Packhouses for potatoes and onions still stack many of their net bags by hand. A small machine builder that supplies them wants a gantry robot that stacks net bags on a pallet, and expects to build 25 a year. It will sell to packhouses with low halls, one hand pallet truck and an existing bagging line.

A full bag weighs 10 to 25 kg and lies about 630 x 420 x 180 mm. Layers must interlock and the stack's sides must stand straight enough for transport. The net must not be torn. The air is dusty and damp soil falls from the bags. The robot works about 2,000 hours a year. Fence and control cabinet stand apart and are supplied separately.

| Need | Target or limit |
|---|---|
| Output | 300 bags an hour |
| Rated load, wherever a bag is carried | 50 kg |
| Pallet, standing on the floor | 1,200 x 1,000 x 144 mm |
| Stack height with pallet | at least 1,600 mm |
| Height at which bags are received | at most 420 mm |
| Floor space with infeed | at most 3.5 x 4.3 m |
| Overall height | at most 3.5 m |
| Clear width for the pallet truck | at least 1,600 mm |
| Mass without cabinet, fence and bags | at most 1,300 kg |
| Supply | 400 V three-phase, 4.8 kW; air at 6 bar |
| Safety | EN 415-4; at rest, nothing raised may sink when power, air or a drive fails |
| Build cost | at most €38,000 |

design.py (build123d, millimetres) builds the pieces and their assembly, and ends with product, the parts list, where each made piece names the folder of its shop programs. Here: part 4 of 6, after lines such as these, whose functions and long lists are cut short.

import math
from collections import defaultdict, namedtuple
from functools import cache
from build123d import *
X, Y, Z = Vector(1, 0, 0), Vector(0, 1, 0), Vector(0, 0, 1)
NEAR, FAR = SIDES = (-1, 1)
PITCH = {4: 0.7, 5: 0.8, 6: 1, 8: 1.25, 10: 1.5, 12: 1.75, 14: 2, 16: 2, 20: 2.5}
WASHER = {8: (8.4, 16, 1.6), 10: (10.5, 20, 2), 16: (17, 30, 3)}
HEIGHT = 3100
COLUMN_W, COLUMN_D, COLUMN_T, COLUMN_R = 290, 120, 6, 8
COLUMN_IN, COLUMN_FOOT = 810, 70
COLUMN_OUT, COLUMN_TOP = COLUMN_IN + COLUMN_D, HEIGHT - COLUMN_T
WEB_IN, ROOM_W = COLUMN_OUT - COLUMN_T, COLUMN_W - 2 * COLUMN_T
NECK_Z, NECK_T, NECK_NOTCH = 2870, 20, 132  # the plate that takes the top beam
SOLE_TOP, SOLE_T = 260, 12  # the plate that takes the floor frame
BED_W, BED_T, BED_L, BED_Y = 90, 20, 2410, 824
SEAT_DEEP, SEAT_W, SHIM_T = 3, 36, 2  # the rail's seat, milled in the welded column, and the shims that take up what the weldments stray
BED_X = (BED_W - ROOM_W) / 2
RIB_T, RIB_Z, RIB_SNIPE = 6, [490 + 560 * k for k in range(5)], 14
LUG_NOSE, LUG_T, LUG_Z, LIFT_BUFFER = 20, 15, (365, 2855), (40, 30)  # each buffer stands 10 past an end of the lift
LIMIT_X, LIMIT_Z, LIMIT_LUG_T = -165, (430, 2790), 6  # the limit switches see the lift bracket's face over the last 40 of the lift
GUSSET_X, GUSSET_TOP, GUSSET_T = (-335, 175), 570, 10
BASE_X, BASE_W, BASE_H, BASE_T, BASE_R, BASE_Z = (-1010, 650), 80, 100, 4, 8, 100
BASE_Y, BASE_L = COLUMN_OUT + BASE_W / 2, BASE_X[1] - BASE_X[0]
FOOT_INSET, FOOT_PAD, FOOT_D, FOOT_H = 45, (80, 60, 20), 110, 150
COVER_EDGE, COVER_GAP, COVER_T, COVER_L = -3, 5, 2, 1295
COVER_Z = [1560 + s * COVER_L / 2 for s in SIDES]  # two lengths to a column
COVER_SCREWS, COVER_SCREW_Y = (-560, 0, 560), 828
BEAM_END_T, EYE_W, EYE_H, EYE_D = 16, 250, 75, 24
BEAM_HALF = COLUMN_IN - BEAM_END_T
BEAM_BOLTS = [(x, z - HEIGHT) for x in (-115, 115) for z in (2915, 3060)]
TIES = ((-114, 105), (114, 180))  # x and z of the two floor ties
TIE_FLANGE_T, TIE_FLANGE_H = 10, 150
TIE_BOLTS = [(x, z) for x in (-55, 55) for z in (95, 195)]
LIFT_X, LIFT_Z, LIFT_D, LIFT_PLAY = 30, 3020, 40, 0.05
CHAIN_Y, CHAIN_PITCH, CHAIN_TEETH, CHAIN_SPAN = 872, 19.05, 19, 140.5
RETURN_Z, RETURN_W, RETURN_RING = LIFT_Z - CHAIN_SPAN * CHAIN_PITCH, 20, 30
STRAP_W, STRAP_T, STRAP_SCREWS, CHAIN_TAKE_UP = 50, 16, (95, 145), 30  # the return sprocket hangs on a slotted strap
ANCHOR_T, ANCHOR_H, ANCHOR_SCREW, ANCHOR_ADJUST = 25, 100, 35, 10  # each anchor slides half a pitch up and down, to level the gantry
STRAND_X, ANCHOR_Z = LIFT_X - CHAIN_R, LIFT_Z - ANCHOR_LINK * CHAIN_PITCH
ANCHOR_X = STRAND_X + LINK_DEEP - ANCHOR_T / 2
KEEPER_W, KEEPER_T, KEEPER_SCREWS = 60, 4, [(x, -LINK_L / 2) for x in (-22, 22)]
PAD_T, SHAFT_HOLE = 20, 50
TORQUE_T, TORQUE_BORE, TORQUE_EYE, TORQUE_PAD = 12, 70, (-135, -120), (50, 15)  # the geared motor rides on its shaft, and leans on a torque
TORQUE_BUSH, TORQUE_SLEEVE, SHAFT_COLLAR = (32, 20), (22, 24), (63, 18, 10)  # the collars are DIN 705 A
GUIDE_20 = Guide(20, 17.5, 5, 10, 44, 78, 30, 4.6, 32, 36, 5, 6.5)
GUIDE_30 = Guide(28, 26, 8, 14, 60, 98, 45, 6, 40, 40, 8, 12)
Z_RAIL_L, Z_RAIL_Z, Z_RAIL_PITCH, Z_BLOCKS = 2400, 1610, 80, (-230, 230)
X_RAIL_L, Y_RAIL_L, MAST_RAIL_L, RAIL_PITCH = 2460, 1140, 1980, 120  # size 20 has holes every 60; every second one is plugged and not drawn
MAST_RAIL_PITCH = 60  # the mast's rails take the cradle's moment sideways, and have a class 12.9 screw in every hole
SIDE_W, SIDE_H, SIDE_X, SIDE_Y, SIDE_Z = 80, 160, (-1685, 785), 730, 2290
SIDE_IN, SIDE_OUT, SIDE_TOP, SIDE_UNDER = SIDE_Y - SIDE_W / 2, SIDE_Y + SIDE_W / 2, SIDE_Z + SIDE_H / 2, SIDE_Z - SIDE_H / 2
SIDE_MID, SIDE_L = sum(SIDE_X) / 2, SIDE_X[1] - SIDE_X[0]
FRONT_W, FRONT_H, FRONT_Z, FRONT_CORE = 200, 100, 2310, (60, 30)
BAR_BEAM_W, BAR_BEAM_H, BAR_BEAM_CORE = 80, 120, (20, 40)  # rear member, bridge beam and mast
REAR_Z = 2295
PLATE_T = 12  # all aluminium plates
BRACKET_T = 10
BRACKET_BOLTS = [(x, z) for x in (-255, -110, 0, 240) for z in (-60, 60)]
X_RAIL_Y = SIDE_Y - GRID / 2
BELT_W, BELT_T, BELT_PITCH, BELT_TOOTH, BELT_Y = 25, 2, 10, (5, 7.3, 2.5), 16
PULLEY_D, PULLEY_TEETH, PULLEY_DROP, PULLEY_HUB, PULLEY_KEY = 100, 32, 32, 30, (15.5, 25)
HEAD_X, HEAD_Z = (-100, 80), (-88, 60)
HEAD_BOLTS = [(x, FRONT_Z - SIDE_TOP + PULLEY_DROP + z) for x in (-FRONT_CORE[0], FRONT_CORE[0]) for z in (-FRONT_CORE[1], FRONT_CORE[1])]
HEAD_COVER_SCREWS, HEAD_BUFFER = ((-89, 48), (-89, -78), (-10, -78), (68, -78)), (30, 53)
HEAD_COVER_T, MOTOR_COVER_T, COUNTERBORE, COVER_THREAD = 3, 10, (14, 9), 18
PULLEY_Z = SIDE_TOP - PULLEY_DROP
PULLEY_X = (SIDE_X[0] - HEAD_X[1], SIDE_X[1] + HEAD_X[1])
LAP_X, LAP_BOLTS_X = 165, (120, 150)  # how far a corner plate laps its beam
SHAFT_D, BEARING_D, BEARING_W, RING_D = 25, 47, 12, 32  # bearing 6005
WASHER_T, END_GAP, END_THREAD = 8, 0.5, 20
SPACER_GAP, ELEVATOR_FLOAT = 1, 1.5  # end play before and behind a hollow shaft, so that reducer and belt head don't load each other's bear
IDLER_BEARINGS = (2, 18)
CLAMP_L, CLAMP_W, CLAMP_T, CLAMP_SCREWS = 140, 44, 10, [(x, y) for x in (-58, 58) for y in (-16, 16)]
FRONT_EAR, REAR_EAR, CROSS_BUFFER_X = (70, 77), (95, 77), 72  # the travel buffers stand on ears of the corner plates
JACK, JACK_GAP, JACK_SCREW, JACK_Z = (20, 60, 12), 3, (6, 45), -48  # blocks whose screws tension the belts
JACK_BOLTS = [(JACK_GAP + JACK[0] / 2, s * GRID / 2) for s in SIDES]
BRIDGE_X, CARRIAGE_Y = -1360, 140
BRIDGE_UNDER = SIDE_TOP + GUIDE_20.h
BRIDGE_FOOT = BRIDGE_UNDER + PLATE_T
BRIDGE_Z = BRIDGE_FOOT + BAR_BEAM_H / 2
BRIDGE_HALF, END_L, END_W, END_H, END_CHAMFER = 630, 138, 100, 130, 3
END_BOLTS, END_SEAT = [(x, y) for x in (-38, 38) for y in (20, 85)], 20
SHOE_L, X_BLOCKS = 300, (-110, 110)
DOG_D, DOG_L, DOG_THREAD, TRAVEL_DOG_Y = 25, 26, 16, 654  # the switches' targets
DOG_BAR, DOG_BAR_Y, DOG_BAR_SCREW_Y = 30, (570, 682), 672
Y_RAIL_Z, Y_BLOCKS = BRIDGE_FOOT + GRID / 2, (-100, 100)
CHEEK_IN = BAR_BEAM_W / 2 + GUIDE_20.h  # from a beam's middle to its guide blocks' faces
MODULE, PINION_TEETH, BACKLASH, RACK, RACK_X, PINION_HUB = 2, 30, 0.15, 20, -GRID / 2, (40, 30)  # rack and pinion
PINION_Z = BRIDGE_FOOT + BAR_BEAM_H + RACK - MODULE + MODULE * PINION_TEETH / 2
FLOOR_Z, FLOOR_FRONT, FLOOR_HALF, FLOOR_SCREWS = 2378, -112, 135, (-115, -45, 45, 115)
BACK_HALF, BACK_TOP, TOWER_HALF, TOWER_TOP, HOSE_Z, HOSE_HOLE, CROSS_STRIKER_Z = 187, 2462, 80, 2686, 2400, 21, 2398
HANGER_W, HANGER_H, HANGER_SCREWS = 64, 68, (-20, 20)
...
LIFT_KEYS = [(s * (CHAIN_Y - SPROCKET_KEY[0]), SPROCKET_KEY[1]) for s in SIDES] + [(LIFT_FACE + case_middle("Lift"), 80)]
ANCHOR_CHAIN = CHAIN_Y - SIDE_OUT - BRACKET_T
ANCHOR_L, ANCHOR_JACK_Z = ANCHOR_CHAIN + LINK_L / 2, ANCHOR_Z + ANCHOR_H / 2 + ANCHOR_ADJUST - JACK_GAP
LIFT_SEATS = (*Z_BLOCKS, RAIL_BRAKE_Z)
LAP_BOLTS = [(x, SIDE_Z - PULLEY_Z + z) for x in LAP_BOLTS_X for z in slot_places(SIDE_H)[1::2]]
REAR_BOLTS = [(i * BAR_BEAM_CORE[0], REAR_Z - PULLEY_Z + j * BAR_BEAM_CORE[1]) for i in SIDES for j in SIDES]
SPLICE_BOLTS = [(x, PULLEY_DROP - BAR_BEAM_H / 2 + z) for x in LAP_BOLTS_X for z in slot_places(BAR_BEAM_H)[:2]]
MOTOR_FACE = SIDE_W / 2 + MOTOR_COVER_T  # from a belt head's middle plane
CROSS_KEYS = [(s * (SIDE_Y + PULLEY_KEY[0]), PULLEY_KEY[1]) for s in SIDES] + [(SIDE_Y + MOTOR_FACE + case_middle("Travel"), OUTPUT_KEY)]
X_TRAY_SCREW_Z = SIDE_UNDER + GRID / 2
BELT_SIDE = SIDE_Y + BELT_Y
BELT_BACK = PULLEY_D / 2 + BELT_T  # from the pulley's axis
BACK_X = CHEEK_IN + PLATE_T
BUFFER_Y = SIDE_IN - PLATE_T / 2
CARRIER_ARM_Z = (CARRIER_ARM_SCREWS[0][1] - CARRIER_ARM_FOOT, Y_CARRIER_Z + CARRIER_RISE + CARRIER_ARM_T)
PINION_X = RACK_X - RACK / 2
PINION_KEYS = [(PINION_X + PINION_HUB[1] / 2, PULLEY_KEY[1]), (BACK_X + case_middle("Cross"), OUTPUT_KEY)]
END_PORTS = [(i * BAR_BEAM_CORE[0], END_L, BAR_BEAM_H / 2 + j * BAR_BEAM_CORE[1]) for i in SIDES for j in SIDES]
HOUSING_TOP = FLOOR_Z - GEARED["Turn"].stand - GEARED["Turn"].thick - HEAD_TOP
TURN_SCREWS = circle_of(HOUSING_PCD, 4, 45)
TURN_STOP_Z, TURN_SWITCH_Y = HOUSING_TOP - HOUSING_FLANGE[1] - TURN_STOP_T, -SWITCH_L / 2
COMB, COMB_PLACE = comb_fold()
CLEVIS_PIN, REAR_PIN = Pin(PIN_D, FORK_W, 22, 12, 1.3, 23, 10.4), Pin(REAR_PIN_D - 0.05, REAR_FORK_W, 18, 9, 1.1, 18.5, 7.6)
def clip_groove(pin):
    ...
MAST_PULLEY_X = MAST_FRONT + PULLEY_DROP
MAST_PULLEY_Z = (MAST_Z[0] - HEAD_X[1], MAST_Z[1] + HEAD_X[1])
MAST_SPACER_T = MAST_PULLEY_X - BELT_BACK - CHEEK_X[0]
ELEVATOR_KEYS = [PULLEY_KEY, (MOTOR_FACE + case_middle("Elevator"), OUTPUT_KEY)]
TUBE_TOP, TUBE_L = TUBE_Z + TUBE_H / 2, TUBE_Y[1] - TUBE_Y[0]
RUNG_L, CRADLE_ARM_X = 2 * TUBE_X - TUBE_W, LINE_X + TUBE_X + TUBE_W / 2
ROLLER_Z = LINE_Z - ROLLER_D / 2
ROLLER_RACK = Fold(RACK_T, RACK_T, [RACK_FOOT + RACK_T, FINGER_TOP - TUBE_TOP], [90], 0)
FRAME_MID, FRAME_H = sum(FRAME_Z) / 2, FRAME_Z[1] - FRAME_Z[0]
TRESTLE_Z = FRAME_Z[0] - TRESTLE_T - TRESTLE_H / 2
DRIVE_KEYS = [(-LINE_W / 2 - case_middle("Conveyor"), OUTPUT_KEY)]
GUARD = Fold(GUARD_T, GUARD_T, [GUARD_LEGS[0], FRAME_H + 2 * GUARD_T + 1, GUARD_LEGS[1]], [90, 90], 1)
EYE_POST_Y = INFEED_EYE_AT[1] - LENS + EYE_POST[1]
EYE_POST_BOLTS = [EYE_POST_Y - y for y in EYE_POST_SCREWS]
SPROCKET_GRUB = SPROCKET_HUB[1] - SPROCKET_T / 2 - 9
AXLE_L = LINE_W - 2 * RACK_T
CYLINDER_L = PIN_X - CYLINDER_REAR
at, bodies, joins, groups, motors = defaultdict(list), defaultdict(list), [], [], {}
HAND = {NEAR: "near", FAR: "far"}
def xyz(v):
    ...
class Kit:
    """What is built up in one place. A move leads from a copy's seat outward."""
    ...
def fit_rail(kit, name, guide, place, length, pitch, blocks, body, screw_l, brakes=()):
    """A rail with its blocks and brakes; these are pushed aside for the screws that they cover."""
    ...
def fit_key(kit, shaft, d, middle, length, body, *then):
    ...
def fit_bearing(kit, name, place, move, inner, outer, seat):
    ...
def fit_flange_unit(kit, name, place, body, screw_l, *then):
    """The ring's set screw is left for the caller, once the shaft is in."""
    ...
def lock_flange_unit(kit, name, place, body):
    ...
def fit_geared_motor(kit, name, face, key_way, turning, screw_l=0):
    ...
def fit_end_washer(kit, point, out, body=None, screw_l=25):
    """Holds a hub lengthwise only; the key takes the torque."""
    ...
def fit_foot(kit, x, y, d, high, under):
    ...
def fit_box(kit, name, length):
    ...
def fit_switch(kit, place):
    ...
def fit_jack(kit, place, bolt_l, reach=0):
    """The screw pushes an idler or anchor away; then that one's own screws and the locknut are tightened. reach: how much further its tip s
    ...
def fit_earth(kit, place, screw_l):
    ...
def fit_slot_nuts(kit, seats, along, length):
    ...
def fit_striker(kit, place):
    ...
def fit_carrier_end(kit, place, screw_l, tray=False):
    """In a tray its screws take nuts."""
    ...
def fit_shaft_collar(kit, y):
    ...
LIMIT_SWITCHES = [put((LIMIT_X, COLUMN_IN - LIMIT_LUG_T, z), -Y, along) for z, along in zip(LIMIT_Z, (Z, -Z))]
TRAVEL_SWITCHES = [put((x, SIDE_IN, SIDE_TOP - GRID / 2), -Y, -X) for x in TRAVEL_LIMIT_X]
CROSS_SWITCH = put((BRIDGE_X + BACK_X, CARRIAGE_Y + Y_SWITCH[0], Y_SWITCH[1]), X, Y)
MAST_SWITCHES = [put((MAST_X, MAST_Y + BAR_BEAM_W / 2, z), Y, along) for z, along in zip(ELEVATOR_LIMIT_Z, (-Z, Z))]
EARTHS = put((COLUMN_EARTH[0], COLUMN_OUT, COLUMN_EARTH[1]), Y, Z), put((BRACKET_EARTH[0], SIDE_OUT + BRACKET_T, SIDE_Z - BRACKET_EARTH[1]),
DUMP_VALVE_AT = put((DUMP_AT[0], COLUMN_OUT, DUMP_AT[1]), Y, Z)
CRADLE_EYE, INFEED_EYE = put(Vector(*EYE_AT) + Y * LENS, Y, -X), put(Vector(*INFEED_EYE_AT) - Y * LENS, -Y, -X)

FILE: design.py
def build_column(s):
    kit, out = Kit(f"{HAND[s]} column", "portal"), Y * s
    shell = kit.fit(f"{HAND[s].title()} column", put((0, s * COLUMN_OUT, COLUMN_FOOT), -out, Z))
    ribs = [kit.weld("Bed rib", lay((-ROOM_W / 2, s * (BED_Y + BED_T), z), X, out, RIB_T), out * -130, shell) for z in RIB_Z]
    kit.weld("Rail bed", put((BED_X, s * (BED_Y + BED_T), Z_RAIL_Z), -out, Z), out * -50, shell, *ribs)
    kit.weld("Strap pad", lay((LIFT_X, s * (WEB_IN - PAD_T / 2), RETURN_Z), X, Z, PAD_T), out * -130, shell)
    kit.weld("Neck plate", lay((0, s * (COLUMN_IN + NECK_T / 2), HEIGHT), X, Z, NECK_T), out * -40, shell)
    kit.weld("Sole plate", lay((0, s * (COLUMN_IN + SOLE_T / 2), COLUMN_FOOT), X, Z, SOLE_T), out * -40, shell)
    kit.weld("Column cap", lay((0, s * COLUMN_IN, COLUMN_TOP + COLUMN_T / 2), X, out, COLUMN_T), Z * 40, shell)
    lugs = [(s * (SIDE_OUT + BRACKET_T / 2), z, up) for z, up in zip(LUG_Z, (Z, -Z))]
    for y, z, up in lugs:
        kit.weld("Stop lug", lay((BED_X, y, z - up.Z * LUG_T / 2), X, out, LUG_T), out * -130, shell)
    if s == FAR:
        kit.weld("Reducer pad", put((LIFT_X + TORQUE_EYE[0], COLUMN_OUT, LIFT_Z + TORQUE_EYE[1]), Y), out * 40, shell)
        for place in LIMIT_SWITCHES:
            kit.weld("Switch lug", place * Pos(0, 0, -LIMIT_LUG_T), out * -40, shell)
    middle = BASE_Z + BASE_H / 2
    beam = kit.weld("Base beam", put((BASE_X[0], s * BASE_Y, middle), X, Y), out * 100, shell)
    kit.weld("Gusset", lay((0, s * (COLUMN_OUT + GUSSET_T / 2), BASE_Z + BASE_H), X, Z, GUSSET_T), out * 100, shell, beam)
    for end, x in zip(SIDES, BASE_X):
        kit.weld("Base cap", lay((x + end * BASE_T / 2, s * BASE_Y, middle), Y, Z, BASE_T), X * end * 30, beam)
        kit.weld("Foot pad", lay((x - end * FOOT_INSET, s * BASE_Y, BASE_Z - FOOT_PAD[2] / 2), X, Y, FOOT_PAD[2]), Z * -30, beam)
    for end, x in zip(SIDES, BASE_X):
        fit_foot(kit, x - end * FOOT_INSET, s * BASE_Y, 20, FOOT_H, BASE_Z - FOOT_PAD[2])
    *blocks, brake = (SIDE_Z - Z_RAIL_Z + z for z in LIFT_SEATS)
    fit_rail(kit, "Lift", GUIDE_30, put((BED_X, s * (BED_Y + SEAT_DEEP), Z_RAIL_Z), -out, Z), Z_RAIL_L, Z_RAIL_PITCH, blocks, "gantry", 25, [brake])
    for y, z, up in lugs:
        kit.fit("Lift buffer", put((BED_X, y, z), up), up * 40)
    for place in LIMIT_SWITCHES if s == FAR else ():
        fit_switch(kit, place)
    idler, strap = put((LIFT_X, s * CHAIN_Y, RETURN_Z), -out, X), WEB_IN - PAD_T - STRAP_T
    seats, thick = [Vector(LIFT_X, s * strap, RETURN_Z + z) for z in (0, *STRAP_SCREWS)], WASHER[16][2]
    kit.fit("Return strap", lay(seats[0] + out * STRAP_T / 2, X, Z, STRAP_T), out * -130)
    kit.fit_all("Washer M16", [put(p, -out) for p in seats], out * -100)
    kit.screw("Cap", 16, 35, [p - out * thick for p in seats[1:]], out)
    kit.fit("Washer M16", put(seats[0] - out * thick, -out), out * -100)
    kit.step([kit.add("Return sprocket", idler, f"{HAND[s]} return"), kit.add("Return sprocket ring", idler)], out * -120)
    kit.screw("Cap", 16, 45, [spot(idler, 0, 0, RETURN_W / 2)], out)
    return kit


def build_floor_frame():
    kit = Kit("floor frame", "portal")
    ties = [kit.fit("Tie", put((TIES[0][0], -TIE_L / 2, TIES[0][1]), Y, -X))]
    flanges = [kit.weld("Tie flange", lay((0, s * (TIE_L + TIE_FLANGE_T) / 2, COLUMN_FOOT), X, Z, TIE_FLANGE_T), Y * s * 30, ties[0]) for s in SIDES]
    kit.weld("Tie", put((TIES[1][0], -TIE_L / 2, TIES[1][1]), Y, -X), Z * 100, *flanges)
    arm = kit.weld("Floor arm", put((ARM_X, ARM_Y, TIES[0][1]), X, Y), Z * -60, ties[0])
    stand = kit.weld("Mast stand", put((MAST_BACK + STAND_D / 2, MAST_Y, STAND_BASE[2])), Y * 60, arm)
    kit.weld("Stand cap", put((MAST_BACK + STAND_D / 2, MAST_Y, STAND_TOP)), Z * 30, stand)
    kit.weld("Stand base", put((STAND_BASE_X, MAST_Y, 0)), Z * -30, stand)
    return kit


LIFT_SHAFT_AT = put((LIFT_X, 0, LIFT_Z), Y, -X)


def build_top_beam():
    kit = Kit("top beam", "portal")
    shell = kit.fit("Top beam", put((0, 0, HEIGHT), -Z, Y))
    kit.weld("Beam middle plate", lay((0, BEAM_END_T / 2, HEIGHT), X, Z, BEAM_END_T), Z * -240, shell)
    for s in SIDES:
        kit.weld("Beam end plate", lay((0, s * (BEAM_HALF + BEAM_END_T / 2), HEIGHT), X, Z, BEAM_END_T), Y * s * 30, shell)
    units = [put((LIFT_X, y, LIFT_Z), up, -Z) for y, up in ((-BEAM_HALF, Y), (0, -Y), (BEAM_HALF, -Y))]
    for place in units:
        fit_flange_unit(kit, "UCF208", place, "lift shaft", 30, go(place, Z) * 40, Z * -260)
    kit.fit("Lift shaft", LIFT_SHAFT_AT, Y * 2000, body="lift shaft")
    for place in units:
        lock_flange_unit(kit, "UCF208", place, "lift shaft")
    for s, (middle, length) in zip(SIDES, LIFT_KEYS):
        fit_key(kit, LIFT_SHAFT_AT, LIFT_D, middle, length, "lift shaft")
        place = put((LIFT_X, s * CHAIN_Y, LIFT_Z), Y * -s, -X)
        kit.fit("Lift sprocket", place, Y * s * 300, body="lift shaft")
        kit.screw("Set", 8, 12, [spot(place, -LIFT_D / 2 - 12, 0, SPROCKET_GRUB)], -X, body="lift shaft")
    return kit


def fit_chain(kit, s):
    anchor = put((ANCHOR_X, s * (SIDE_OUT + BRACKET_T), ANCHOR_Z), X, Z * -s)
    keeper = anchor * Pos(0, ANCHOR_CHAIN, ANCHOR_T / 2)
    kit.fit("Chain anchor", anchor, Y * s * -140, body="gantry")
    kit.fit("Connecting link", put((STRAND_X, s * CHAIN_Y, ANCHOR_Z), Y, Z), X * 40, Y * s * -140, body="gantry")
    kit.fit("Chain", put((LIFT_X, s * CHAIN_Y, LIFT_Z), -Y, X), in_place="wound")  # the link closes it before both are laid into the anchor
    kit.fit("Chain keeper", keeper, X * 40, Y * s * -140, body="gantry")
    kit.screw("Button", 5, 12, [spot(keeper, x, y, KEEPER_T) for x, y in KEEPER_SCREWS], -X, X * 20, Y * s * -140, body="gantry")


def fit_lift_drive(kit):
    arm, eye = Kit("torque arm", "portal"), Vector(LIFT_X + TORQUE_EYE[0], TORQUE_Y, LIFT_Z + TORQUE_EYE[1])
    plate = arm.fit("Torque arm", put((LIFT_X, LIFT_FACE, LIFT_Z), -Y, X))
    bush = [arm.add(piece, put(eye - Y * size[1] / 2, Y)) for piece, size in (("Torque bush", TORQUE_BUSH), ("Torque bush sleeve", TORQUE_SLEEVE))]
    arm.step(bush, Y * 40)
    joins.append([bush[0], plate, "press"])
    fit_shaft_collar(kit, LIFT_FACE - END_GAP - SHAFT_COLLAR[1])
    kit.take(arm, Y * 220)
    kit.screw("Cap", 12, 35, [eye + Y * TORQUE_SLEEVE[1] / 2], -Y)
    fit_key(kit, LIFT_SHAFT_AT, LIFT_D, *LIFT_KEYS[2], "lift shaft")
    fit_geared_motor(kit, "Lift", put((LIFT_X, LIFT_FACE, LIFT_Z), Y, -Z), -X, "lift shaft", 160)
    fit_shaft_collar(kit, LIFT_FACE + case_end("Lift"))


def build_portal(kit):
    def bolt(s, points, y, d, length, z, *then):
        kit.screw("Cap", d, length, [(x, s * y, z + dz) for x, dz in points], Y * s, *then)

    def bolt_floor(s):
        kit.fit("Tie shim", lay((0, s * (COLUMN_IN - SHIM_T / 2), COLUMN_FOOT), X, Z, SHIM_T), X * -320)
        bolt(s, TIE_BOLTS, TIE_L / 2, 12, 25, 0)

    kit.take(build_column(NEAR))
    kit.take(build_floor_frame(), Y * 100)
    bolt_floor(NEAR)
    kit.take(build_top_beam(), Y * 150)
    bolt(NEAR, BEAM_BOLTS, BEAM_HALF, 16, 35, HEIGHT, Y * 60, Z * -260)
    kit.take(build_column(FAR), Y * 400)
    bolt_floor(FAR)
    bolt(FAR, BEAM_BOLTS, BEAM_HALF, 16, 35, HEIGHT, Y * -60, Z * -260)
    fit_lift_drive(kit)
    for s in SIDES:
        out = Y * s
        fit_chain(kit, s)
        for z in COVER_Z:
            kit.fit("Column cover", put(((COVER_EDGE + COLUMN_W / 2 + COVER_T) / 2, s * (COLUMN_IN - COVER_GAP), z), out, Z * s), out * -60)
            kit.screw("Button", 6, 10, [(COLUMN_W / 2 + COVER_T, s * COVER_SCREW_Y, z + dz) for dz in COVER_SCREWS], -X)


def fit_belt_head(kit, frame, hand, screw_l, shaft=None, buffer=False):
    """shaft: the body that turns in its bearing; a head without one gets an idler's axle."""
    head, out = Kit(f"belt head at {xyz(frame.position)}", kit.body), go(frame, Y * hand)
    housing = head.fit("Right belt head" if hand > 0 else "Left belt head", frame)
    if buffer:
        head.fit("Buffer", frame * put((HEAD_X[1], -hand * HEAD_BUFFER[0], HEAD_BUFFER[1]), X), go(frame, X) * 40)
    if shaft:
        fit_bearing(head, "Bearing 6005", put(frame.position, -out), out * 60, shaft, None, housing)
    else:
        head.fit("Idler axle", put(frame.position, out), out * 60)
    if shaft == "elevator shaft":
        head.fit("Elevator shaft", put(frame.position, out, Z), out * -280, body=shaft)
    kit.take(head, out * 100)
    kit.screw("Cap", 8, screw_l, [spot(frame, x, -hand * COUNTERBORE[1], z) for x, z in HEAD_BOLTS], -out)


def fit_idler(kit, frame, hand, body):
    out = go(frame, Y * hand)
    idler, axis = Kit(body, kit.body), put(frame.position, out)
    roller = idler.fit("Idler roller", axis, body=body)
    fit_bearing(idler, "Bearing 6005", axis * Pos(0, 0, IDLER_BEARINGS[0]), out * -30, None, body, roller)
    idler.fit("Idler spacer", axis * Pos(0, 0, IDLER_BEARINGS[0] + BEARING_W), out * 40)
    fit_bearing(idler, "Bearing 6005", axis * Pos(0, 0, IDLER_BEARINGS[1]), out * 30, None, body, roller)
    kit.take(idler, out * 60)
    fit_end_washer(kit, spot(axis, 0, 0, PULLEY_HUB), out, screw_l=90)


def fit_pulley(kit, shaft, middle, frame, hand, body, driven):
    out = go(frame, Y * hand)
    fit_key(kit, shaft, SHAFT_D, middle, PULLEY_KEY[1], body, out * 60)
    kit.fit("Pulley", put(frame.position, out, go(shaft, X)), out * 240, body=body)
    if driven:
        kit.fit("Pulley spacer", put(frame.position + out * PULLEY_HUB, out), out * 220, body=body)
    else:
        fit_end_washer(kit, frame.position + out * (PULLEY_HUB + END_GAP), out, body)


def fit_belt(kit, name, frame, hand):
    kit.fit(name, frame * put((0, hand * BELT_Y, 0), -Y, X), in_place="wound")


def fit_head_cover(kit, frame, hand):
    out = go(frame, Y * hand)
    kit.fit("Head cover", frame * lay((0, hand * (SIDE_W + HEAD_COVER_T) / 2, 0), X, Z, HEAD_COVER_T), out * 30)
    kit.screw("Button", 8, 16, [spot(frame, x, hand * (SIDE_W / 2 + HEAD_COVER_T), z) for x, z in HEAD_COVER_SCREWS], -out)


def fit_head_drive(kit, name, frame, shaft, key, body, screw_l, play=0):
    out = go(frame, Y)
    kit.fit("Motor cover", frame * put((0, MOTOR_FACE, 0), -Y, X), out * 200)
    kit.screw("Sunk", 8, 25, [spot(frame, x, MOTOR_FACE, z) for x, z in HEAD_COVER_SCREWS], -out)
    fit_key(kit, shaft, SHAFT_D, *key, body)
    fit_geared_motor(kit, name, frame * put((0, MOTOR_FACE, 0), Y, X), go(shaft, X), body, screw_l)
    fit_end_washer(kit, spot(frame, 0, MOTOR_FACE + case_end(name) + play, 0), out, body)


def head_plate_at(frame, hand):
    return frame * lay((0, -hand * (SIDE_W + PLATE_T) / 2, 0), X, Z, PLATE_T)


def lap_spots(frame, hand, points, lift=0):
    return [spot(frame, x, -hand * (SIDE_W / 2 + lift), z) for x, z in points]


def jack_at(frame, hand):
    """At the end of an idler head's plate, which slides in its beam's slots."""
    return frame * put((LAP_X, -hand * SIDE_W / 2, JACK_Z), Y * -hand, X)


def jack_spots(frame, hand):
    return lap_spots(frame, hand, shifted(JACK_BOLTS, LAP_X, JACK_Z))


def front_head(s):
    return put((PULLEY_X[0], s * SIDE_Y, PULLEY_Z), Z, X), s


def rear_head(s):
    return put((PULLEY_X[1], s * SIDE_Y, PULLEY_Z), Z, -X), -s


def hanger_bolts(s):
    return [(COLLAR_X + end * HANGER_X + x, s * SIDE_Y + y, SIDE_UNDER) for end in SIDES for x, y in HANGER_BOLTS]


X_TRAY_BOLTS = [(x + dx, -SIDE_IN, X_TRAY_SCREW_Z) for x in X_TRAY_X for dx in X_TRAY_SCREWS]


def build_side(s):
    kit, out = Kit(f"{HAND[s]} side beam", "gantry"), Y * s
    kit.fit("Side beam", put((SIDE_MID, s * SIDE_Y, SIDE_Z), X, Y))
    rail = put((SIDE_MID, s * X_RAIL_Y, SIDE_TOP))
    kit.fit("Travel slot bar", rail, X * SIDE_L)
    bracket = [Vector(x, s * SIDE_OUT, SIDE_Z + z) for x, z in BRACKET_BOLTS]
    inner = [p for head in (front_head(s), rear_head(s)) for p in lap_spots(*head, LAP_BOLTS)] + jack_spots(*rear_head(s))
    inner += X_TRAY_BOLTS if s == NEAR else [place.position for place in TRAVEL_SWITCHES]
    outer = bracket + (ears(GANTRY_BOX) if s == FAR else [])
    fit_slot_nuts(kit, [(p, -out) for p in inner] + [(p, out) for p in outer] + [(p, -Z) for p in hanger_bolts(s)], X, SIDE_L)
    fit_rail(kit, "Travel", GUIDE_20, rail, X_RAIL_L, RAIL_PITCH, [BRIDGE_X - SIDE_MID + x for x in X_BLOCKS], "bridge", 20)
    kit.fit("Lift bracket", put((0, s * SIDE_OUT, SIDE_Z), out, X), out * 40)
    kit.screw("Cap", 8, 20, [p + out * BRACKET_T for p in bracket], -out)
    fit_jack(kit, put((ANCHOR_X, s * (SIDE_OUT + BRACKET_T), ANCHOR_JACK_Z), out, Z), 22, ANCHOR_ADJUST - JACK_GAP)
    kit.fit("Front corner plate", head_plate_at(*front_head(s)), out * -40)
    kit.screw("Cap", 8, 22, lap_spots(*front_head(s), LAP_BOLTS, PLATE_T), out)
    return kit


def build_gantry():
    kit, rear = Kit("gantry", "gantry"), Kit("rear member", "gantry")
    rear.fit("Rear member", put((PULLEY_X[1], 0, REAR_Z), -Y, X))
    for s in SIDES:
        rear.fit(f"{HAND[s].title()} rear plate", head_plate_at(*rear_head(s)), Y * s * 30)
        rear.screw("Sunk", 8, 30, lap_spots(*rear_head(s), REAR_BOLTS), Y * -s)
    kit.take(build_side(NEAR))
    kit.take(rear, Y * 60)
    kit.screw("Cap", 8, 22, lap_spots(*rear_head(NEAR), LAP_BOLTS, PLATE_T), -Y)
    kit.take(build_side(FAR), Y * 60)
    kit.screw("Cap", 8, 22, lap_spots(*rear_head(FAR), LAP_BOLTS, PLATE_T), Y)
    kit.fit("Front member", put((PULLEY_X[0], 0, FRONT_Z), -Y, X), Z * 160)
    for s in SIDES:
        fit_belt_head(kit, *front_head(s), 60, "cross shaft")
        fit_belt_head(kit, *rear_head(s), 45)
        fit_idler(kit, *rear_head(s), f"{HAND[s]} idler")
        for (frame, hand), (x, z) in ((front_head(s), FRONT_EAR), (rear_head(s), REAR_EAR)):
            kit.fit("Buffer", frame * put((x, -hand * (SIDE_Y - BUFFER_Y), z), X), go(frame, X) * 40)
    shaft = put((PULLEY_X[0], 0, PULLEY_Z), Y, X)
    kit.fit("Cross shaft", shaft, Y * 1600, body="cross shaft")
    for s, (middle, _) in zip(SIDES, CROSS_KEYS):
        fit_pulley(kit, shaft, middle, *front_head(s), "cross shaft", s == FAR)
        fit_belt(kit, "Travel belt", *front_head(s))
        fit_jack(kit, jack_at(*rear_head(s)), 22)
        fit_head_cover(kit, *rear_head(s))
    fit_head_cover(kit, *front_head(NEAR))
    fit_head_drive(kit, "Travel", front_head(FAR)[0], shaft, CROSS_KEYS[2], "cross shaft", 150, END_GAP)
    for x in X_TRAY_X:
        kit.fit("Travel tray", put((x, TRAY_W / 2 - SIDE_IN, X_TRAY_Z)), Y * 80)
    kit.screw("Button", 8, 12, [Vector(*p) + Y * TRAY_T for p in X_TRAY_BOLTS], -Y, Z * 40)
    fit_carrier_end(kit, put((X_CARRIER_FIXED, X_CARRIER_Y, X_CARRIER_Z)), 10, tray=True)
    for place in TRAVEL_SWITCHES:
        fit_switch(kit, place)
    return kit


def hang_gantry(kit):
    kit.take(build_gantry(), X * -1200)
    for s in SIDES:
        kit.fit_all("Block shim", [put((BED_X, s * (SIDE_OUT + BRACKET_T), SIDE_Z + z), Y * s) for z in LIFT_SEATS], X * -250, body="gantry")
        kit.screw("Sunk", 8, 22, [(x, s * SIDE_OUT, SIDE_Z + z) for at_z in LIFT_SEATS for x, z in block_holes(GUIDE_30, BED_X, at_z, True)], Y * s, body="gantry")
        seats = [Vector(ANCHOR_X, s * SIDE_OUT, ANCHOR_Z + e * ANCHOR_SCREW) for e in SIDES]
        kit.fit_all("Washer M10", [put(p, Y * -s) for p in seats], Y * s * -20, body="gantry")
        kit.screw("Cap", 10, 30, [p - Y * s * WASHER[10][2] for p in seats], Y * s, body="gantry")


def build_bridge():
    kit = Kit("bridge", "bridge")
    kit.fit("Bridge beam", put((BRIDGE_X, 0, BRIDGE_Z), -Y, X))
    rails = [put((BRIDGE_X + s * BAR_BEAM_W / 2, 0, Y_RAIL_Z), X * s, Y) for s in SIDES]
    rack = put((BRIDGE_X + RACK_X, 0, BRIDGE_FOOT + BAR_BEAM_H), Z, Y)
    kit.fit_all("Bridge slot bar", rails + [rack], Y * 2 * BRIDGE_HALF)
    for rail in rails:
        fit_rail(kit, "Cross", GUIDE_20, rail, Y_RAIL_L, RAIL_PITCH, [CARRIAGE_Y + y for y in Y_BLOCKS], "carriage", 20)
    kit.fit("Rack", rack, Z * 40)
    kit.screw("Cap", 5, 20, [spot(rack, y, 0, GUIDE_20.seat) for y in row(Y_RAIL_L, RAIL_PITCH)], -Z)
    for s in SIDES:
        end = put((BRIDGE_X, s * BRIDGE_HALF, BRIDGE_FOOT), Z, X * s)
        kit.fit("End block", end, Y * s * 40)
        kit.screw("Cap", 8, 40, [spot(end, x, END_SEAT, z) for x, _, z in END_PORTS], Y * -s, Y * s * END_L)
        kit.fit("Bridge shoe", end * Pos(0, 0, -PLATE_T), Z * -40)
        kit.screw("Cap", 8, 30, [spot(end, x, y, -PLATE_T) for x, y in END_BOLTS], Z)
        kit.fit("Buffer", put((BRIDGE_X + CROSS_BUFFER_X, s * BRIDGE_HALF, BRIDGE_UNDER + PLATE_T / 2), Y * -s), Y * -s * 40)
        for e in SIDES:
            fit_striker(kit, put((BRIDGE_X + e * SHOE_L / 2, s * BUFFER_Y, BRIDGE_UNDER + PLATE_T / 2), X * e, Y * e))
    moving = Vector(BRIDGE_X + X_CARRIER_MOVING, X_CARRIER_Y, X_CARRIER_Z + CARRIER_RISE)
    kit.fit("Carrier spacer", put(moving), Z * -30)
    fit_carrier_end(kit, put(moving, -Z), 25)
    return kit


def mount_bridge(kit):
    kit.body = "bridge"
    kit.take(build_bridge(), Z * 100)
    for s in SIDES:
        y, back = s * BELT_SIDE, PULLEY_Z + BELT_BACK
        kit.screw("Sunk", 5, 18, [(x, y, BRIDGE_FOOT) for dx in X_BLOCKS for x, y in block_holes(GUIDE_20, BRIDGE_X + dx, s * X_RAIL_Y)], -Z)
        kit.fit("Belt clamp", put((BRIDGE_X, y, back - BELT_T)), Z * -5, Y * s * 60)
        kit.fit("Travel clamp spacer", put((BRIDGE_X, y, back)), Y * s * 60)
        kit.screw("Cap", 5, 35, level(shifted(CLAMP_SCREWS, BRIDGE_X, y), BRIDGE_FOOT), -Z)


HEAD = put((TURN_X, CARRIAGE_Y, HEAD_TOP))
VALVE_AT = HEAD * put((0, LEVER_Y, -PLATE_T), -Z, X)
TURN_SWITCH = HEAD * put((TURN_DOG_R, TURN_SWITCH_Y, TURN_STOP_Z), -Z, Y)
COMBS = {NEAR: "front", FAR: "rear"}


def comb_frame(s):
    """The head as the comb on that side sees it."""
    return HEAD * put((0, 0, 0), Z, X * s)


def build_comb(s):
    body = f"{COMBS[s]} comb"
    kit, pivot = Kit(body, body), comb_frame(s) * Pos(PIVOT_X, 0, -PIVOT_DROP)
    shaft = kit.fit("Comb shaft", pivot * put((0, 0, 0), Y))
    kit.weld("Comb", pivot * COMB_PLACE, go(pivot, X) * 300, shaft)  # in stitches, one over each tine
    kit.weld("Comb lever", pivot * put((0, LEVER_Y, 0), Y, Vector(PIN_X - PIVOT_X, 0, PIVOT_DROP - PIN_DROP)), go(pivot, Y) * 80, shaft)
    for end in SIDES:
        out, seat = go(pivot, Y * end), Kit(f"{body}, {HAND[end * s]} pivot", "head")
        pivot_block = seat.fit("Pivot block", pivot * put((0, end * PIVOT_Y, 0), Y * end, X * -end))
        seat.join("press", "Comb bush", pivot * put((0, end * (PIVOT_Y + PIVOT_BLOCK[1] / 2), 0), Y * end), out * 30, pivot_block)
        kit.take(seat, out * 40)
        fit_end_washer(kit, spot(pivot, 0, end * COMB_SHAFT_L / 2, 0), out)
    return kit


def build_head():
    kit = Kit("head", "head")
    kit.fit("Head plate", HEAD * Pos(0, 0, -PLATE_T))
    kit.fit("Spindle", HEAD, Z * 30)
    kit.screw("Cap", 8, 22, [spot(HEAD, x, y, -PLATE_T) for x, y in circle_of(SPINDLE_PCD, 6, 30)], Z)
    kit.fit("Valve", VALVE_AT, Z * -50)
    kit.screw("Cap", 5, 40, [spot(HEAD, x, LEVER_Y, -PLATE_T - VALVE[2]) for x in VALVE_SCREWS], Z)
    for s in SIDES:
        frame, name = comb_frame(s), COMBS[s]
        kit.take(build_comb(s), Z * -20, go(frame, X) * 400)
        kit.screw("Sunk", 8, 25, [spot(frame, PIVOT_X + x, end * PIVOT_Y, 0) for end in SIDES for x in PIVOT_SCREWS], -Z)
        rear = frame * put((CYLINDER_REAR, LEVER_Y, -PIN_DROP), -Y, X)
        kit.fit("Cylinder post", rear, Z * -100)
        kit.screw("Sunk", 8, 25, [spot(frame, CYLINDER_REAR + x, LEVER_Y, 0) for x in POST_SCREWS], -Z)
        kit.step([kit.add("Cylinder barrel", rear, f"{name} barrel"), kit.add("Cylinder rod", rear, f"{name} rod")], Z * -80)
        for x, body, pin, piece, clip in ((0, f"{name} barrel", REAR_PIN, "Rear pin", "Rear clip"), (CYLINDER_L, f"{name} rod", CLEVIS_PIN, "Clevis pin", "E-clip")):
            kit.fit(piece, rear * Pos(x, 0, 0), go(rear, Z) * -(pin.grip + 28), body=body)
            kit.fit(clip, rear * put((x, 0, clip_groove(pin)[0]), Z, Y), Z * -30, body=body)
    housing = Kit("spindle housing", "carriage")
    seat = housing.fit("Spindle housing", HEAD)
    for z, way in zip(TURN_BEARINGS, (-Z, Z)):
        fit_bearing(housing, "Bearing 7007", HEAD * put((0, 0, z + TURN_BEARING[1] * (way == -Z)), way), way * 50, "head", None, seat)
    stop = Kit("turn stop", "carriage")
    stop.fit("Turn stop", HEAD * Pos(0, 0, TURN_STOP_Z))
    fit_switch(stop, TURN_SWITCH)
    for s in SIDES:
        fit_striker(stop, HEAD * put((TURN_STOP[0], s * STOP_PIN_R, TURN_STOP_Z + TURN_STOP_T / 2), -X, Y))
    housing.take(stop, Z * -HOUSING_TOP)
    kit.take(housing, Z * SPINDLE_L)
    kit.fit("Locknut", HEAD * Pos(0, 0, TURN_BEARINGS[1] + TURN_BEARING[1]), Z * SPINDLE_L)
    fit_key(kit, HEAD, SPINDLE_TOP_D, *SPINDLE_KEY, "head")
    kit.body = "carriage"
    fit_geared_motor(kit, "Turn", put((TURN_X, CARRIAGE_Y, FLOOR_Z), -Z, X), X, "head")
    kit.screw("Cap", 8, 35, [spot(HEAD, x, y, TURN_STOP_Z) for x, y in TURN_SCREWS], Z, Z * -HOUSING_TOP)
    post, foot = Kit("stop pin", "head"), HEAD * Pos(-STOP_PIN_R, 0, 0)
    post.fit("Stop pin", foot)
    for s in SIDES:
        post.fit("Buffer", foot * put((0, s * STOP_PIN[1] / 2, TURN_BUFFER_Z), Y * s), Y * s * 20)
    kit.take(post, X * -220)
    kit.screw("Cap", 10, 30, [spot(foot, x, 0, -PLATE_T) for x in STOP_PIN_SCREWS], Z, body="head")
    kit.fit("Switch dog", HEAD * put((TURN_DOG_R, 0, 0), -Z), X * 220, body="head")
    kit.screw("Cap", 6, 25, [spot(HEAD, TURN_DOG_R, 0, -PLATE_T)], Z, body="head")
    floor, frame = Kit("carriage floor", "carriage"), put((BRIDGE_X, CARRIAGE_Y, FLOOR_Z))
    floor.fit("Carriage floor", frame)
    floor.fit_all("Carriage hanger", [frame * put((-BACK_X, y, PLATE_T), X, Y) for y in Y_BLOCKS], Z * 40)
    floor.screw("Cap", 6, 25, [spot(frame, -CHEEK_IN - PLATE_T / 2, y + dy, 0) for y in Y_BLOCKS for dy in HANGER_SCREWS], Z)
    kit.take(floor, Z * 40)
    kit.screw("Cap", 8, 25, [(TURN_X + x, CARRIAGE_Y + y, FLOOR_Z + PLATE_T) for x, y in TURN_SCREWS], -Z)
    return kit

def mount_carriage(kit):
    kit.body, frame = "carriage", put((BRIDGE_X, CARRIAGE_Y, 0))
    holes = [p for y in Y_BLOCKS for p in block_holes(GUIDE_20, y, Y_RAIL_Z)]
    back = Kit("carriage back", "carriage")
    back.fit("Carriage back", frame * put((CHEEK_IN, 0, FLOOR_Z), X, Y))
    for s in SIDES:
        fit_striker(back, frame * put((CHEEK_IN + PLATE_T / 2, s * BACK_HALF, CROSS_STRIKER_Z), Y * s, Z * -s))
    back.fit("Carrier arm", frame * put((BACK_X, Y_CARRIER_END, sum(CARRIER_ARM_Z) / 2), X, Y), X * 30)
    back.screw("Button", 5, 12, [spot(frame, BACK_X + CARRIER_ARM_T, y, z) for y, z in CARRIER_ARM_SCREWS], -X)
    fit_carrier_end(back, frame * put((Y_TRAY_X, Y_CARRIER_END, Y_CARRIER_Z + CARRIER_RISE), -Z, Y), 8)
    kit.take(back, X * 100)
    kit.take(build_head(), Z * -300)
    for s in SIDES:
        kit.screw("Cap", 5, 18, [spot(frame, s * BACK_X, y, z) for y, z in holes], X * -s)
    kit.screw("Cap", 6, 25, [spot(frame, BACK_X, y, FLOOR_Z + PLATE_T / 2) for y in FLOOR_SCREWS], -X)
    fit_switch(kit, CROSS_SWITCH)
    kit.body, tray, x = "bridge", Kit("cross tray", "bridge"), BRIDGE_X + Y_TRAY_X
    tray.fit("Cross tray", put((x, 0, BRIDGE_FOOT), Z, Y))
    fit_carrier_end(tray, put((x, Y_CARRIER_END, Y_CARRIER_Z), Z, Y), 10, tray=True)
    kit.take(tray, Z * 25, X * 100)
    kit.screw("Button", 5, 10, [(x, s * X_RAIL_Y, Y_CARRIER_Z) for s in SIDES], -Z, Z * TRAY_H)
    for piece, place, y, length in (("Dog bar", put((x, 0, BRIDGE_UNDER)), DOG_BAR_SCREW_Y, 25), ("Switch dog", put((x, TRAVEL_DOG_Y, BRIDGE_UNDER - DOG_BAR)), TRAVEL_DOG_Y, 55)):
        kit.fit(piece, place, Z * -8, X * 100)
        kit.screw("Button", 6, length, [(x, y, Y_CARRIER_Z)], -Z, Z * TRAY_H)
    kit.body = "carriage"
    fit_box(kit, "Carriage", 16)
    fit_geared_motor(kit, "Cross", frame * put((BACK_X, 0, PINION_Z), X, -Y), -Z, "pinion", 130)
    pinion, shaft = Kit("pinion", "pinion"), frame * put((0, 0, PINION_Z), X, -Z)
    pinion.fit("Pinion shaft", shaft)
    for middle, length in PINION_KEYS:
        fit_key(pinion, shaft, SHAFT_D, middle, length, "pinion")
    pinion.fit("Pinion", shaft * Pos(0, 0, PINION_X), X * -50)
    fit_end_washer(pinion, spot(shaft, 0, 0, PINION_X), -X)
    kit.take(pinion, X * -300)
    fit_end_washer(kit, spot(shaft, 0, 0, BACK_X + case_end("Cross")), X, "pinion")
    hood = Kit("hood", "carriage")
    walls = hood.fit("Hood", frame * put((HOOD_FRONT, 0, TOWER_TOP), X, -Z))
    hood.weld("Hood lid", frame * put(((HOOD_FRONT + HOOD_BACK) / 2, 0, TOWER_TOP)), Z * 20, walls)
    kit.take(hood, Z * 220)
    for s in SIDES:
        kit.screw("Button", 5, 10, [spot(frame, CHEEK_IN + PLATE_T / 2, s * (TOWER_HALF + HOOD_T), z) for z in HOOD_SCREWS], Y * -s)


def build_collar():
    kit, middle = Kit("collar", "gantry"), COLLAR_Z + COLLAR_SKIRT / 2

    def side(s, *to):
        place = put((COLLAR_X, s * COLLAR_HALF[1], middle), Y * s, X * -s)
        return kit.weld("Collar side", place, Y * s * 200, *to) if to else kit.fit("Collar side", place)

    walls = {NEAR: side(NEAR)}
    ends = {s: kit.weld(piece, put((COLLAR_X + s * COLLAR_HALF[0], 0, middle), X * s, Y * s), Y * 200, walls[NEAR]) for s, piece in zip(SIDES, ("Collar end", "Collar entry"))}
    walls[FAR] = side(FAR, *ends.values())
    for s in SIDES:
        out = Y * s
        for y in COLLAR_RIBS:
            kit.weld("Entry rib" if s > 0 else "Collar rib", lay((COLLAR_X + s * COLLAR_HALF[0], y, COLLAR_Z), X * s, Z, 0), X * s * 160, ends[s])
        kit.weld("Collar rib", lay((COLLAR_X, s * COLLAR_HALF[1], COLLAR_Z), out, Z, 0), out * 160, walls[s])
        for x in (COLLAR_X - HANGER_X, COLLAR_X + HANGER_X):
            cheeks = [kit.weld("Hanger cheek", lay((x + e * HANGER_SPAN / 2, s * COLLAR_HALF[1], COLLAR_Z), out, Z, 0), out * 160, walls[s]) for e in SIDES]
            kit.weld("Hanger web", lay((x, s * (SIDE_Y - HANGER_T), SIDE_UNDER - HANGER_TOP_T), X, Z, HANGER_T), out * 120, *cheeks)
            kit.weld("Hanger top", lay((x, s * SIDE_Y, SIDE_UNDER - HANGER_TOP_T / 2), X, out, HANGER_TOP_T), Z * 30, *cheeks)
    return kit


def hang_collar(kit):
    kit.body, seats = "gantry", [Vector(*p) - Z * HANGER_TOP_T for s in SIDES for p in hanger_bolts(s)]
    kit.take(build_collar(), Z * -400)
    kit.fit_all("Washer M8", [put(p, -Z) for p in seats], Z * -20)
    kit.screw("Cap", 8, 22, [p - Z * WASHER[8][2] for p in seats], Z)
    fit_box(kit, "Gantry", 14)
    fit_earth(kit, EARTHS[1], 10)


MAST_HEADS = [(put((MAST_PULLEY_X, MAST_Y, z), -X, Z * hand), hand) for z, hand in zip(MAST_PULLEY_Z, (1, -1))]
MAST_BOLTS = [Vector(MAST_BACK, MAST_Y + y, z) for y in slot_places(BAR_BEAM_W) for z in STAND_BOLTS]
LOOP_ARM_BOLTS = [Vector(MAST_BACK, MAST_Y + y, LOOP_Z) for y in slot_places(BAR_BEAM_W)]


def build_mast():
    kit, middle = Kit("mast", "portal"), sum(MAST_Z) / 2
    kit.fit("Mast", put((MAST_X, MAST_Y, middle), Z, Y))
    rails = [put((MAST_RAIL_X, MAST_Y + s * BAR_BEAM_W / 2, middle), Y * s, Z) for s in SIDES]
    kit.fit_all("Mast slot bar", rails, Z * MAST_L)
    near = [p for head in MAST_HEADS for p in lap_spots(*head, SPLICE_BOLTS)] + jack_spots(*MAST_HEADS[1])
    frame, hand = MAST_HEADS[1]
    far = lap_spots(frame, -hand, SPLICE_BOLTS) + jack_spots(frame, -hand) + [place.position for place in MAST_SWITCHES]
    fit_slot_nuts(kit, [(p, -Y) for p in near] + [(p, X) for p in MAST_BOLTS + LOOP_ARM_BOLTS] + [(p, Y) for p in far], Z, MAST_L)
    for rail in rails:
        fit_rail(kit, "Elevator", GUIDE_20, rail, MAST_RAIL_L, MAST_RAIL_PITCH, [z - middle for z in MAST_BLOCKS], "cradle", 20)
    for head, shaft in zip(MAST_HEADS, ("elevator shaft", None)):
        kit.fit("Splice plate", head_plate_at(*head), Y * -20, go(head[0], X) * -100)
        kit.screw("Cap", 8, 22, lap_spots(*head, SPLICE_BOLTS, PLATE_T), Y)
        fit_belt_head(kit, *head, 45, shaft, buffer=True)
    bottom, top = MAST_HEADS
    shaft = put(bottom[0].position, Y, Z)
    fit_idler(kit, *top, "elevator idler")
    fit_pulley(kit, shaft, PULLEY_KEY[0], *bottom, "elevator shaft", True)
    fit_belt(kit, "Elevator belt", *bottom)
    kit.fit("Splice cover", head_plate_at(frame, -hand), Y * 30)
    kit.screw("Button", 8, 25, lap_spots(frame, -hand, HEAD_COVER_SCREWS, PLATE_T), -Y)
    kit.screw("Cap", 8, 22, lap_spots(frame, -hand, SPLICE_BOLTS, PLATE_T), -Y)
    for s in SIDES:
        fit_jack(kit, jack_at(frame, s), 22)
    for s in SIDES:
        kit.fit("Slide cheek", lay((CHEEK_X[0], MAST_Y + s * (CHEEK_IN + PLATE_T / 2), CHEEK_Z[0]), X, Z, PLATE_T), Y * s * 30, body="cradle")
        kit.screw("Cap", 5, 18, [(x, MAST_Y + s * BACK_X, z) for at_z in MAST_BLOCKS for x, z in block_holes(GUIDE_20, MAST_RAIL_X, at_z, True)], Y * -s, body="cradle")
    for place in MAST_SWITCHES:
        fit_switch(kit, place)
    kit.fit("Cable stalk", lay((STALK_X[0], MAST_Y + CHEEK_IN - STALK_T / 2, STALK_Z[0]), X, Z, STALK_T), Z * 50, Y * 50, body="cradle")
    kit.screw("Cap", 6, 20, [(x, MAST_Y + BACK_X, sum(STALK_Z[:2]) / 2) for x in STALK_SCREWS], -Y, body="cradle")
    kit.fit("Loop arm", put((MAST_BACK, MAST_Y, LOOP_Z), X, Y), X * 30)
    kit.screw("Cap", 8, 14, [p + X * LOOP_ARM_T for p in LOOP_ARM_BOLTS], -X)
    fit_head_drive(kit, "Elevator", bottom[0], shaft, ELEVATOR_KEYS[1], "elevator shaft", 180, ELEVATOR_FLOAT)
    return kit


def build_cradle():
    kit, inner = Kit("cradle", "cradle"), LINE_X - RUNG_L / 2
    tubes = [kit.fit("Cradle tube", put((LINE_X - TUBE_X, TUBE_Y[0], TUBE_Z), Y, -X))]
    rungs = [kit.weld("Cradle rung", put((inner, y, TUBE_Z), X, Y), X * 60, tubes[0]) for y in RUNG_Y]
    tubes.append(kit.weld("Cradle tube", put((LINE_X + TUBE_X, TUBE_Y[0], TUBE_Z), Y, X), X * 60, *rungs))
    arms = [kit.weld("Cradle arm", put((CRADLE_ARM_X, y, TUBE_Z), X, Y), X * 60, tubes[1]) for y in RUNG_Y[:2]]
    kit.weld("Slide plate", put((SLIDE_X, MAST_Y, SLIDE_Z[0]), X, Y), X * 30, *arms)
    kit.weld("Cradle end", lay((LINE_X, TUBE_Y[1] + CRADLE_END_T / 2, TUBE_Z - TUBE_H / 2), X, Z, CRADLE_END_T), Y * 30, *tubes)
    kit.weld("Bag stop", lay((LINE_X, STOP_Y + STOP_T / 2, TUBE_Z), X, Z, STOP_T), Y * -30, rungs[2])
    kit.weld("Photocell arm", lay((CRADLE_ARM_X, CRADLE_EYE.position.Y - EYE_ARM_T / 2, TUBE_Z), X, Z, EYE_ARM_T), X * 30, tubes[1])
    for s in SIDES:
        kit.fit("Roller rack", put((LINE_X + s * (AXLE_L + ROLLER_RACK.legs[0]) / 2, 0, TUBE_TOP), Z, Y * s), Z * 40)
        kit.screw("Cap", 5, 10, [(LINE_X + s * (LINE_W / 2 + RACK_SCREW_X), y, TUBE_TOP + RACK_T) for y in RACK_SCREWS], -Z)
    for k, y in enumerate(ROLLER_Y):
        kind, place = "Motor roller" if k in DRIVEN_ROLLERS else "Idle roller", put((LINE_X, y, ROLLER_Z), X)
        kit.step([kit.add(f"{kind} axle", place), kit.add(f"{kind} tube", place, f"roller {k + 1}")], Z * 80)
        for s in SIDES:
            kit.screw("Button", 8, 16, [(LINE_X + s * LINE_W / 2, y, ROLLER_Z)], X * -s)
    kit.fit("Stop block", put((CHEEK_X[0], MAST_Y - HEAD_BUFFER[0], MAST_CLAMP_Z), X, Z), X * 30)
    kit.screw("Cap", 8, 25, [(SLIDE_X, MAST_Y - HEAD_BUFFER[0], MAST_CLAMP_Z + z) for z in STOP_BLOCK_SCREWS], X)
    kit.fit("Photocell", CRADLE_EYE, Y * 80)
    fit_box(kit, "Cradle", 10)
    return kit


def raise_elevator(kit):
    kit.body = "portal"
    kit.take(build_mast(), Y * 250)
    kit.screw("Cap", 8, 14, [p + X * STAND_T for p in MAST_BOLTS], -X, X * STAND_D)
    fit_box(kit, "Stand", 8)
    kit.body, y = "cradle", MAST_Y + BELT_Y
    kit.fit("Belt clamp", put((MAST_PULLEY_X - PULLEY_D / 2, y, MAST_CLAMP_Z), -X, Z), X * 5, Z * 400, Y * 100)
    kit.fit("Elevator clamp spacer", lay((CHEEK_X[0] + MAST_SPACER_T / 2, y, MAST_CLAMP_Z), Z, Y, MAST_SPACER_T), X * -60)
    kit.take(build_cradle(), X * -45, Z * 100, Y * 1600)
    kit.screw("Cap", 6, 30, [(SLIDE_X, MAST_Y + s * (CHEEK_IN + PLATE_T / 2), z) for s in SIDES for z in SLIDE_SCREWS], X)
    kit.screw("Cap", 5, 45, [(SLIDE_X, y + dy, MAST_CLAMP_Z + z) for z, dy in CLAMP_SCREWS], X)


def build_drum(name, y):
    body = f"{name.lower()} drum"
    kit, axis = Kit(body, body), put((LINE_X, y, DRUM_Z), X, Y)
    shaft = kit.fit(f"{name} drum shaft", axis)
    discs = [kit.weld("Drum disc", axis * put((0, 0, s * (DRUM_L / 2 - DISC_T - 4)), Z * s), X * s * 200, shaft) for s in SIDES]
    kit.weld("Drum shell", axis, X * 600, *discs)
    return kit


def build_conveyor():
    kit = Kit("conveyor", "portal")

    def side(s, *move):
        kit.fit("Conveyor bearing side" if s > 0 else "Conveyor motor side", put((LINE_X + s * LINE_W / 2, DRUM_Y[0], FRAME_MID), X * -s, Y), *move)
        kit.screw("Button", 6, 16, [(LINE_X + s * LINE_W / 2, y, DECK_SCREW_Z) for y in DECK_SCREWS], X * -s)
        kit.fit_all("Nut M6", [put((LINE_X + s * (AXLE_L / 2 - DECK_T), y, DECK_SCREW_Z), X * -s) for y in DECK_SCREWS], X * -s * 45, Z * -150)

    def nuts(points, s):
        for y, z in points:
            kit.fit("Nut M8", put((LINE_X + s * AXLE_L / 2, y, z), X * -s), X * -s * 45, Z * math.copysign(100, z - DRUM_Z))

    kit.fit("Conveyor deck", put((LINE_X, DECK_Y[0], LINE_Z - BAND_T), -Z, Y))
    side(-1, X * -60)
    for name, y in zip(("Drive", "Tail"), DRUM_Y):
        kit.take(build_drum(name, y), X * 200)
    side(1, X * 80)
    outside = LINE_X + LINE_W / 2
    kit.fit("Photocell post", put((outside, EYE_POST_Y, EYE_POST_Z[0]), Z, -Y), X * 30)
    kit.screw("Button", 6, 20, [(outside + EYE_POST[1], y, DECK_SCREW_Z) for y in EYE_POST_BOLTS], -X)
    kit.fit_all("Nut M6", [put((outside - FRAME_T - DECK_T, y, DECK_SCREW_Z), -X) for y in EYE_POST_BOLTS], X * -45, Z * -150)
    kit.fit("Photocell", INFEED_EYE, Y * -80)
    fit_box(kit, "Tail", 8)
    kit.fit("Tail button", put(Vector(*TAIL_BOX.at) + Z * TAIL_BOX.size[2] / 2), Z * 40)
    for s, y, body in ((1, DRUM_Y[0], "drive drum"), (1, DRUM_Y[1], "tail drum"), (-1, DRUM_Y[1], "tail drum")):
        place = put((LINE_X + s * LINE_W / 2, y, DRUM_Z), X * s, Z)
        kit.fit("Backing plate", lay((LINE_X + s * (AXLE_L - BACKING_T) / 2, y, DRUM_Z), Y, Z, BACKING_T), X * -s * 5, Z * -29, Y * math.copysign(200, y - sum(DRUM_Y) / 2))
        fit_flange_unit(kit, "UCFL205", place, body, 35)
        lock_flange_unit(kit, "UCFL205", place, body)
    for s in SIDES:
        fit_jack(kit, put((LINE_X + s * LINE_W / 2, DRUM_Y[1] + UNIT_L / 2, DRUM_Z), X * s, Y), 25)
        nuts(shifted(JACK_BOLTS, DRUM_Y[1] + UNIT_L / 2, DRUM_Z), s)
    fit_key(kit, put((LINE_X, DRUM_Y[0], DRUM_Z), X, Y), SHAFT_D, *DRIVE_KEYS[0], "drive drum")
    fit_geared_motor(kit, "Conveyor", put((LINE_X - LINE_W / 2, DRUM_Y[0], DRUM_Z), -X, -Y), Y, "drive drum", 140)
    nuts(shifted(case_holes("Conveyor"), DRUM_Y[0], DRUM_Z), -1)
    under = TRESTLE_Z - TRESTLE_H / 2
    for y in TRESTLE_Y:
        kit.fit("Trestle", put((LINE_X, y, TRESTLE_Z), -Y, X), Z * -40)
        kit.screw("Cap", 6, 16, [(LINE_X + x, y + dy, FRAME_Z[0] - TRESTLE_T) for x, dy in TRESTLE_SCREWS], Z)
        for s in SIDES:
            kit.fit_all("Nut M6", [put((LINE_X + x, y + dy, FRAME_Z[0] + FRAME_T)) for x, dy in TRESTLE_SCREWS if x * s > 0], Z * 10, X * -s * 45, Y * 100, Z * -150)
            x = LINE_X + s * TRESTLE_FEET[0]
            fit_foot(kit, x, y - TRESTLE_FEET[1], 12, TRESTLE_FOOT[1], under)
            kit.fit("Nut M12", put((x, y - TRESTLE_FEET[1], under + TRESTLE_T)), Z * 50)
    kit.fit("Conveyor band", put((LINE_X, sum(DRUM_Y) / 2, DRUM_Z), X, Y), in_place="wound")
    kit.fit("Tail guard", put((LINE_X, GUARD_Y, FRAME_Z[0] - GUARD_T + GUARD.legs[1] / 2), Y, -X), Y * -220)
    kit.screw("Button", 5, 8, [(LINE_X + s * LIP_SCREW_X, GUARD_Y + y, FRAME_Z[0] - GUARD_T) for s in SIDES for y in GUARD_SCREWS], Z)
    return kit


def bag_pattern(layer):
    """Three bags across and two along; the next layer is turned round."""
    (wide, long, _), s = BAG, SIDES[layer % 2]
    return [(k * wide, s * wide / 2, wide, long) for k in (-1, 0, 1)] + [(e * long / 2, -s * long / 2, long, wide) for e in SIDES]


HELD_BAG = HEAD * Pos(0, 0, COMB_PATH[-1][1] - PIVOT_DROP)
DROP = HELD_BAG.position.Z - PALLET[2] - (LAYERS - 1) * BAG[2]
SET_DOWN = {"travel": COLLAR_X + LAST_BAG[0] - TURN_X, "cross": LAST_BAG[1] - CARRIAGE_Y, "turn": 90}


def lay_work(kit):
    clear = BAG[1] / 2
    below = [(kit.fit("Pallet", put((COLLAR_X, 0, 0)), X * -1500), 0, 0, *PALLET[:2])]
    for layer in range(LAYERS):
        z, top, laid = PALLET[2] + layer * BAG[2], layer == LAYERS - 1, []
        for x, y, wide, long in sorted(bag_pattern(layer), reverse=not top):
            if top and (x, y) == LAST_BAG:
                continue
            moves = [*[X * (clear - x)] * (x < clear), Z * 1500] if top else [X * -1500]
            bag = kit.fit("Bag", put((COLLAR_X + x, y, z), Z, X if wide < long else Y), *moves)
            joins.extend([bag, name, "rests"] for name, u, v, w, l in below if abs(x - u) < (wide + w) / 2 - 200 and abs(y - v) < (long + l) / 2 - 200)
            laid.append((bag, x, y, wide, long))
        below = laid
    kit.fit("Bag", put((LINE_X, CONVEYOR_BAG_Y, LINE_Z)), Z * 100, body="next bag")
    kit.fit("Bag", put((LINE_X, 0, LINE_Z)), Z * 100, body="cradle")


robot = Kit("robot", "portal")
build_portal(robot)
hang_gantry(robot)
mount_bridge(robot)
mount_carriage(robot)
robot.fit("Bag", HELD_BAG, Y * -1600, body="bag")
hang_collar(robot)
robot.take(build_conveyor(), X * 1200)
raise_elevator(robot)
robot.body = "portal"
fit_box(robot, "Base", 10)
fit_earth(robot, EARTHS[0], 8)
robot.fit("Stop button", put(Vector(*BASE_BOX.at) + Y * BASE_BOX.size[1] / 2, Y), Y * 40)
robot.fit("Dump valve", DUMP_VALVE_AT, Y * 40)
robot.screw("Cap", 6, 10, [spot(DUMP_VALVE_AT, x, 0, EAR_T) for x in DUMP_SCREWS], -Y)
lay_work(robot)


# ---------------------------------------------------------------- pieces

GREY, RED, BLACK, BLUE, PALE, CONVEYOR = "#c4c1d2 paint", "#d40f14 paint", "#18181a paint", "#5f84ae paint", "#c2c4c2 paint", "#9a9aa5 paint"
STEEL, SHEET, C45, PLATE, PROFILE = "mild steel S235", "steel DC01", "steel C45", "aluminium 6061-T6", "aluminium 6063-T6"
MADE = {
    (STEEL, GREY): "Near column, Far column, Column cap, Neck plate, Sole plate, Rail bed, Bed rib, Stop lug, Switch lug, Strap pad, Reducer pad, Torque arm, Gusset, Base beam, Base cap, Foot pad, "
                   "Top beam, Beam end plate, Beam middle plate, Tie, Tie flange, Floor arm, Mast stand, Stand cap, Stand base",
    (SHEET, GREY): "Column cover",
    (STEEL, RED): "Lift bracket, Comb lever, Comb shaft, Slide plate, Cradle tube, Cradle rung, Cradle arm, Cradle end, Bag stop, Photocell arm",
    ("structural steel S355", RED): "Comb",
    (SHEET, RED): "Hood, Hood lid",
    (PLATE, RED): "Bridge shoe, Carriage back, Head plate",
    (STEEL, PALE): "Collar side, Collar end, Collar entry, Collar rib, Entry rib, Hanger cheek, Hanger web, Hanger top",
    (STEEL, CONVEYOR): "Conveyor motor side, Conveyor bearing side, Conveyor deck, Trestle, Drum shell, Drum disc, Drive drum shaft, Tail drum shaft, Photocell post",
    (SHEET, CONVEYOR): "Tail guard",
    (STEEL, BLACK): "Motor cover",
    (PLATE, BLACK): "Right belt head, Left belt head, Head cover, End block, Splice plate, Splice cover",
    (STEEL, "zinc steel"): "Chain anchor, Chain keeper, Return strap, Jack block, Striker, Switch dog, Backing plate, Roller rack, Cable stalk, Pulley spacer, Idler spacer, End washer, "
                           "Dog bar, Carrier arm, Turn stop, Stop pin, Loop arm",
    (STEEL, "steel"): "Travel slot bar, Bridge slot bar, Mast slot bar",
    ("galvanised steel DX51D", "zinc steel"): "Travel tray, Cross tray, Tie shim, Block shim",
    (C45, "steel"): "Lift shaft, Cross shaft",
    (C45, "blackened steel"): "Pinion shaft, Elevator shaft, Idler axle, Pinion, Spindle, Clevis pin, Rear pin",
    (PROFILE, "aluminium"): "Side beam, Front member, Rear member, Bridge beam, Mast",
    (PLATE, "aluminium"): "Front corner plate, Near rear plate, Far rear plate, Idler roller, Travel clamp spacer, Elevator clamp spacer, Carriage floor, Carriage hanger, "
                          "Spindle housing, Pivot block, Cylinder post, Slide cheek, Stop block, Carrier spacer",
}
SCREWS = {"Cap": "ISO4762", "Sunk": "ISO10642", "Button": "ISO7380", "Set": "ISO4026"}


def thread(d, start, way, length, male=False, pitch=None):
    return {"male": male, "d": d, "pitch": pitch or PITCH[d], "from": xyz(start), "to": xyz(Vector(*start) + way * length)}


def bought(name, finish="steel", material="steel", **more):
    return {"bought": name, "finish": finish, "material": material, **more}
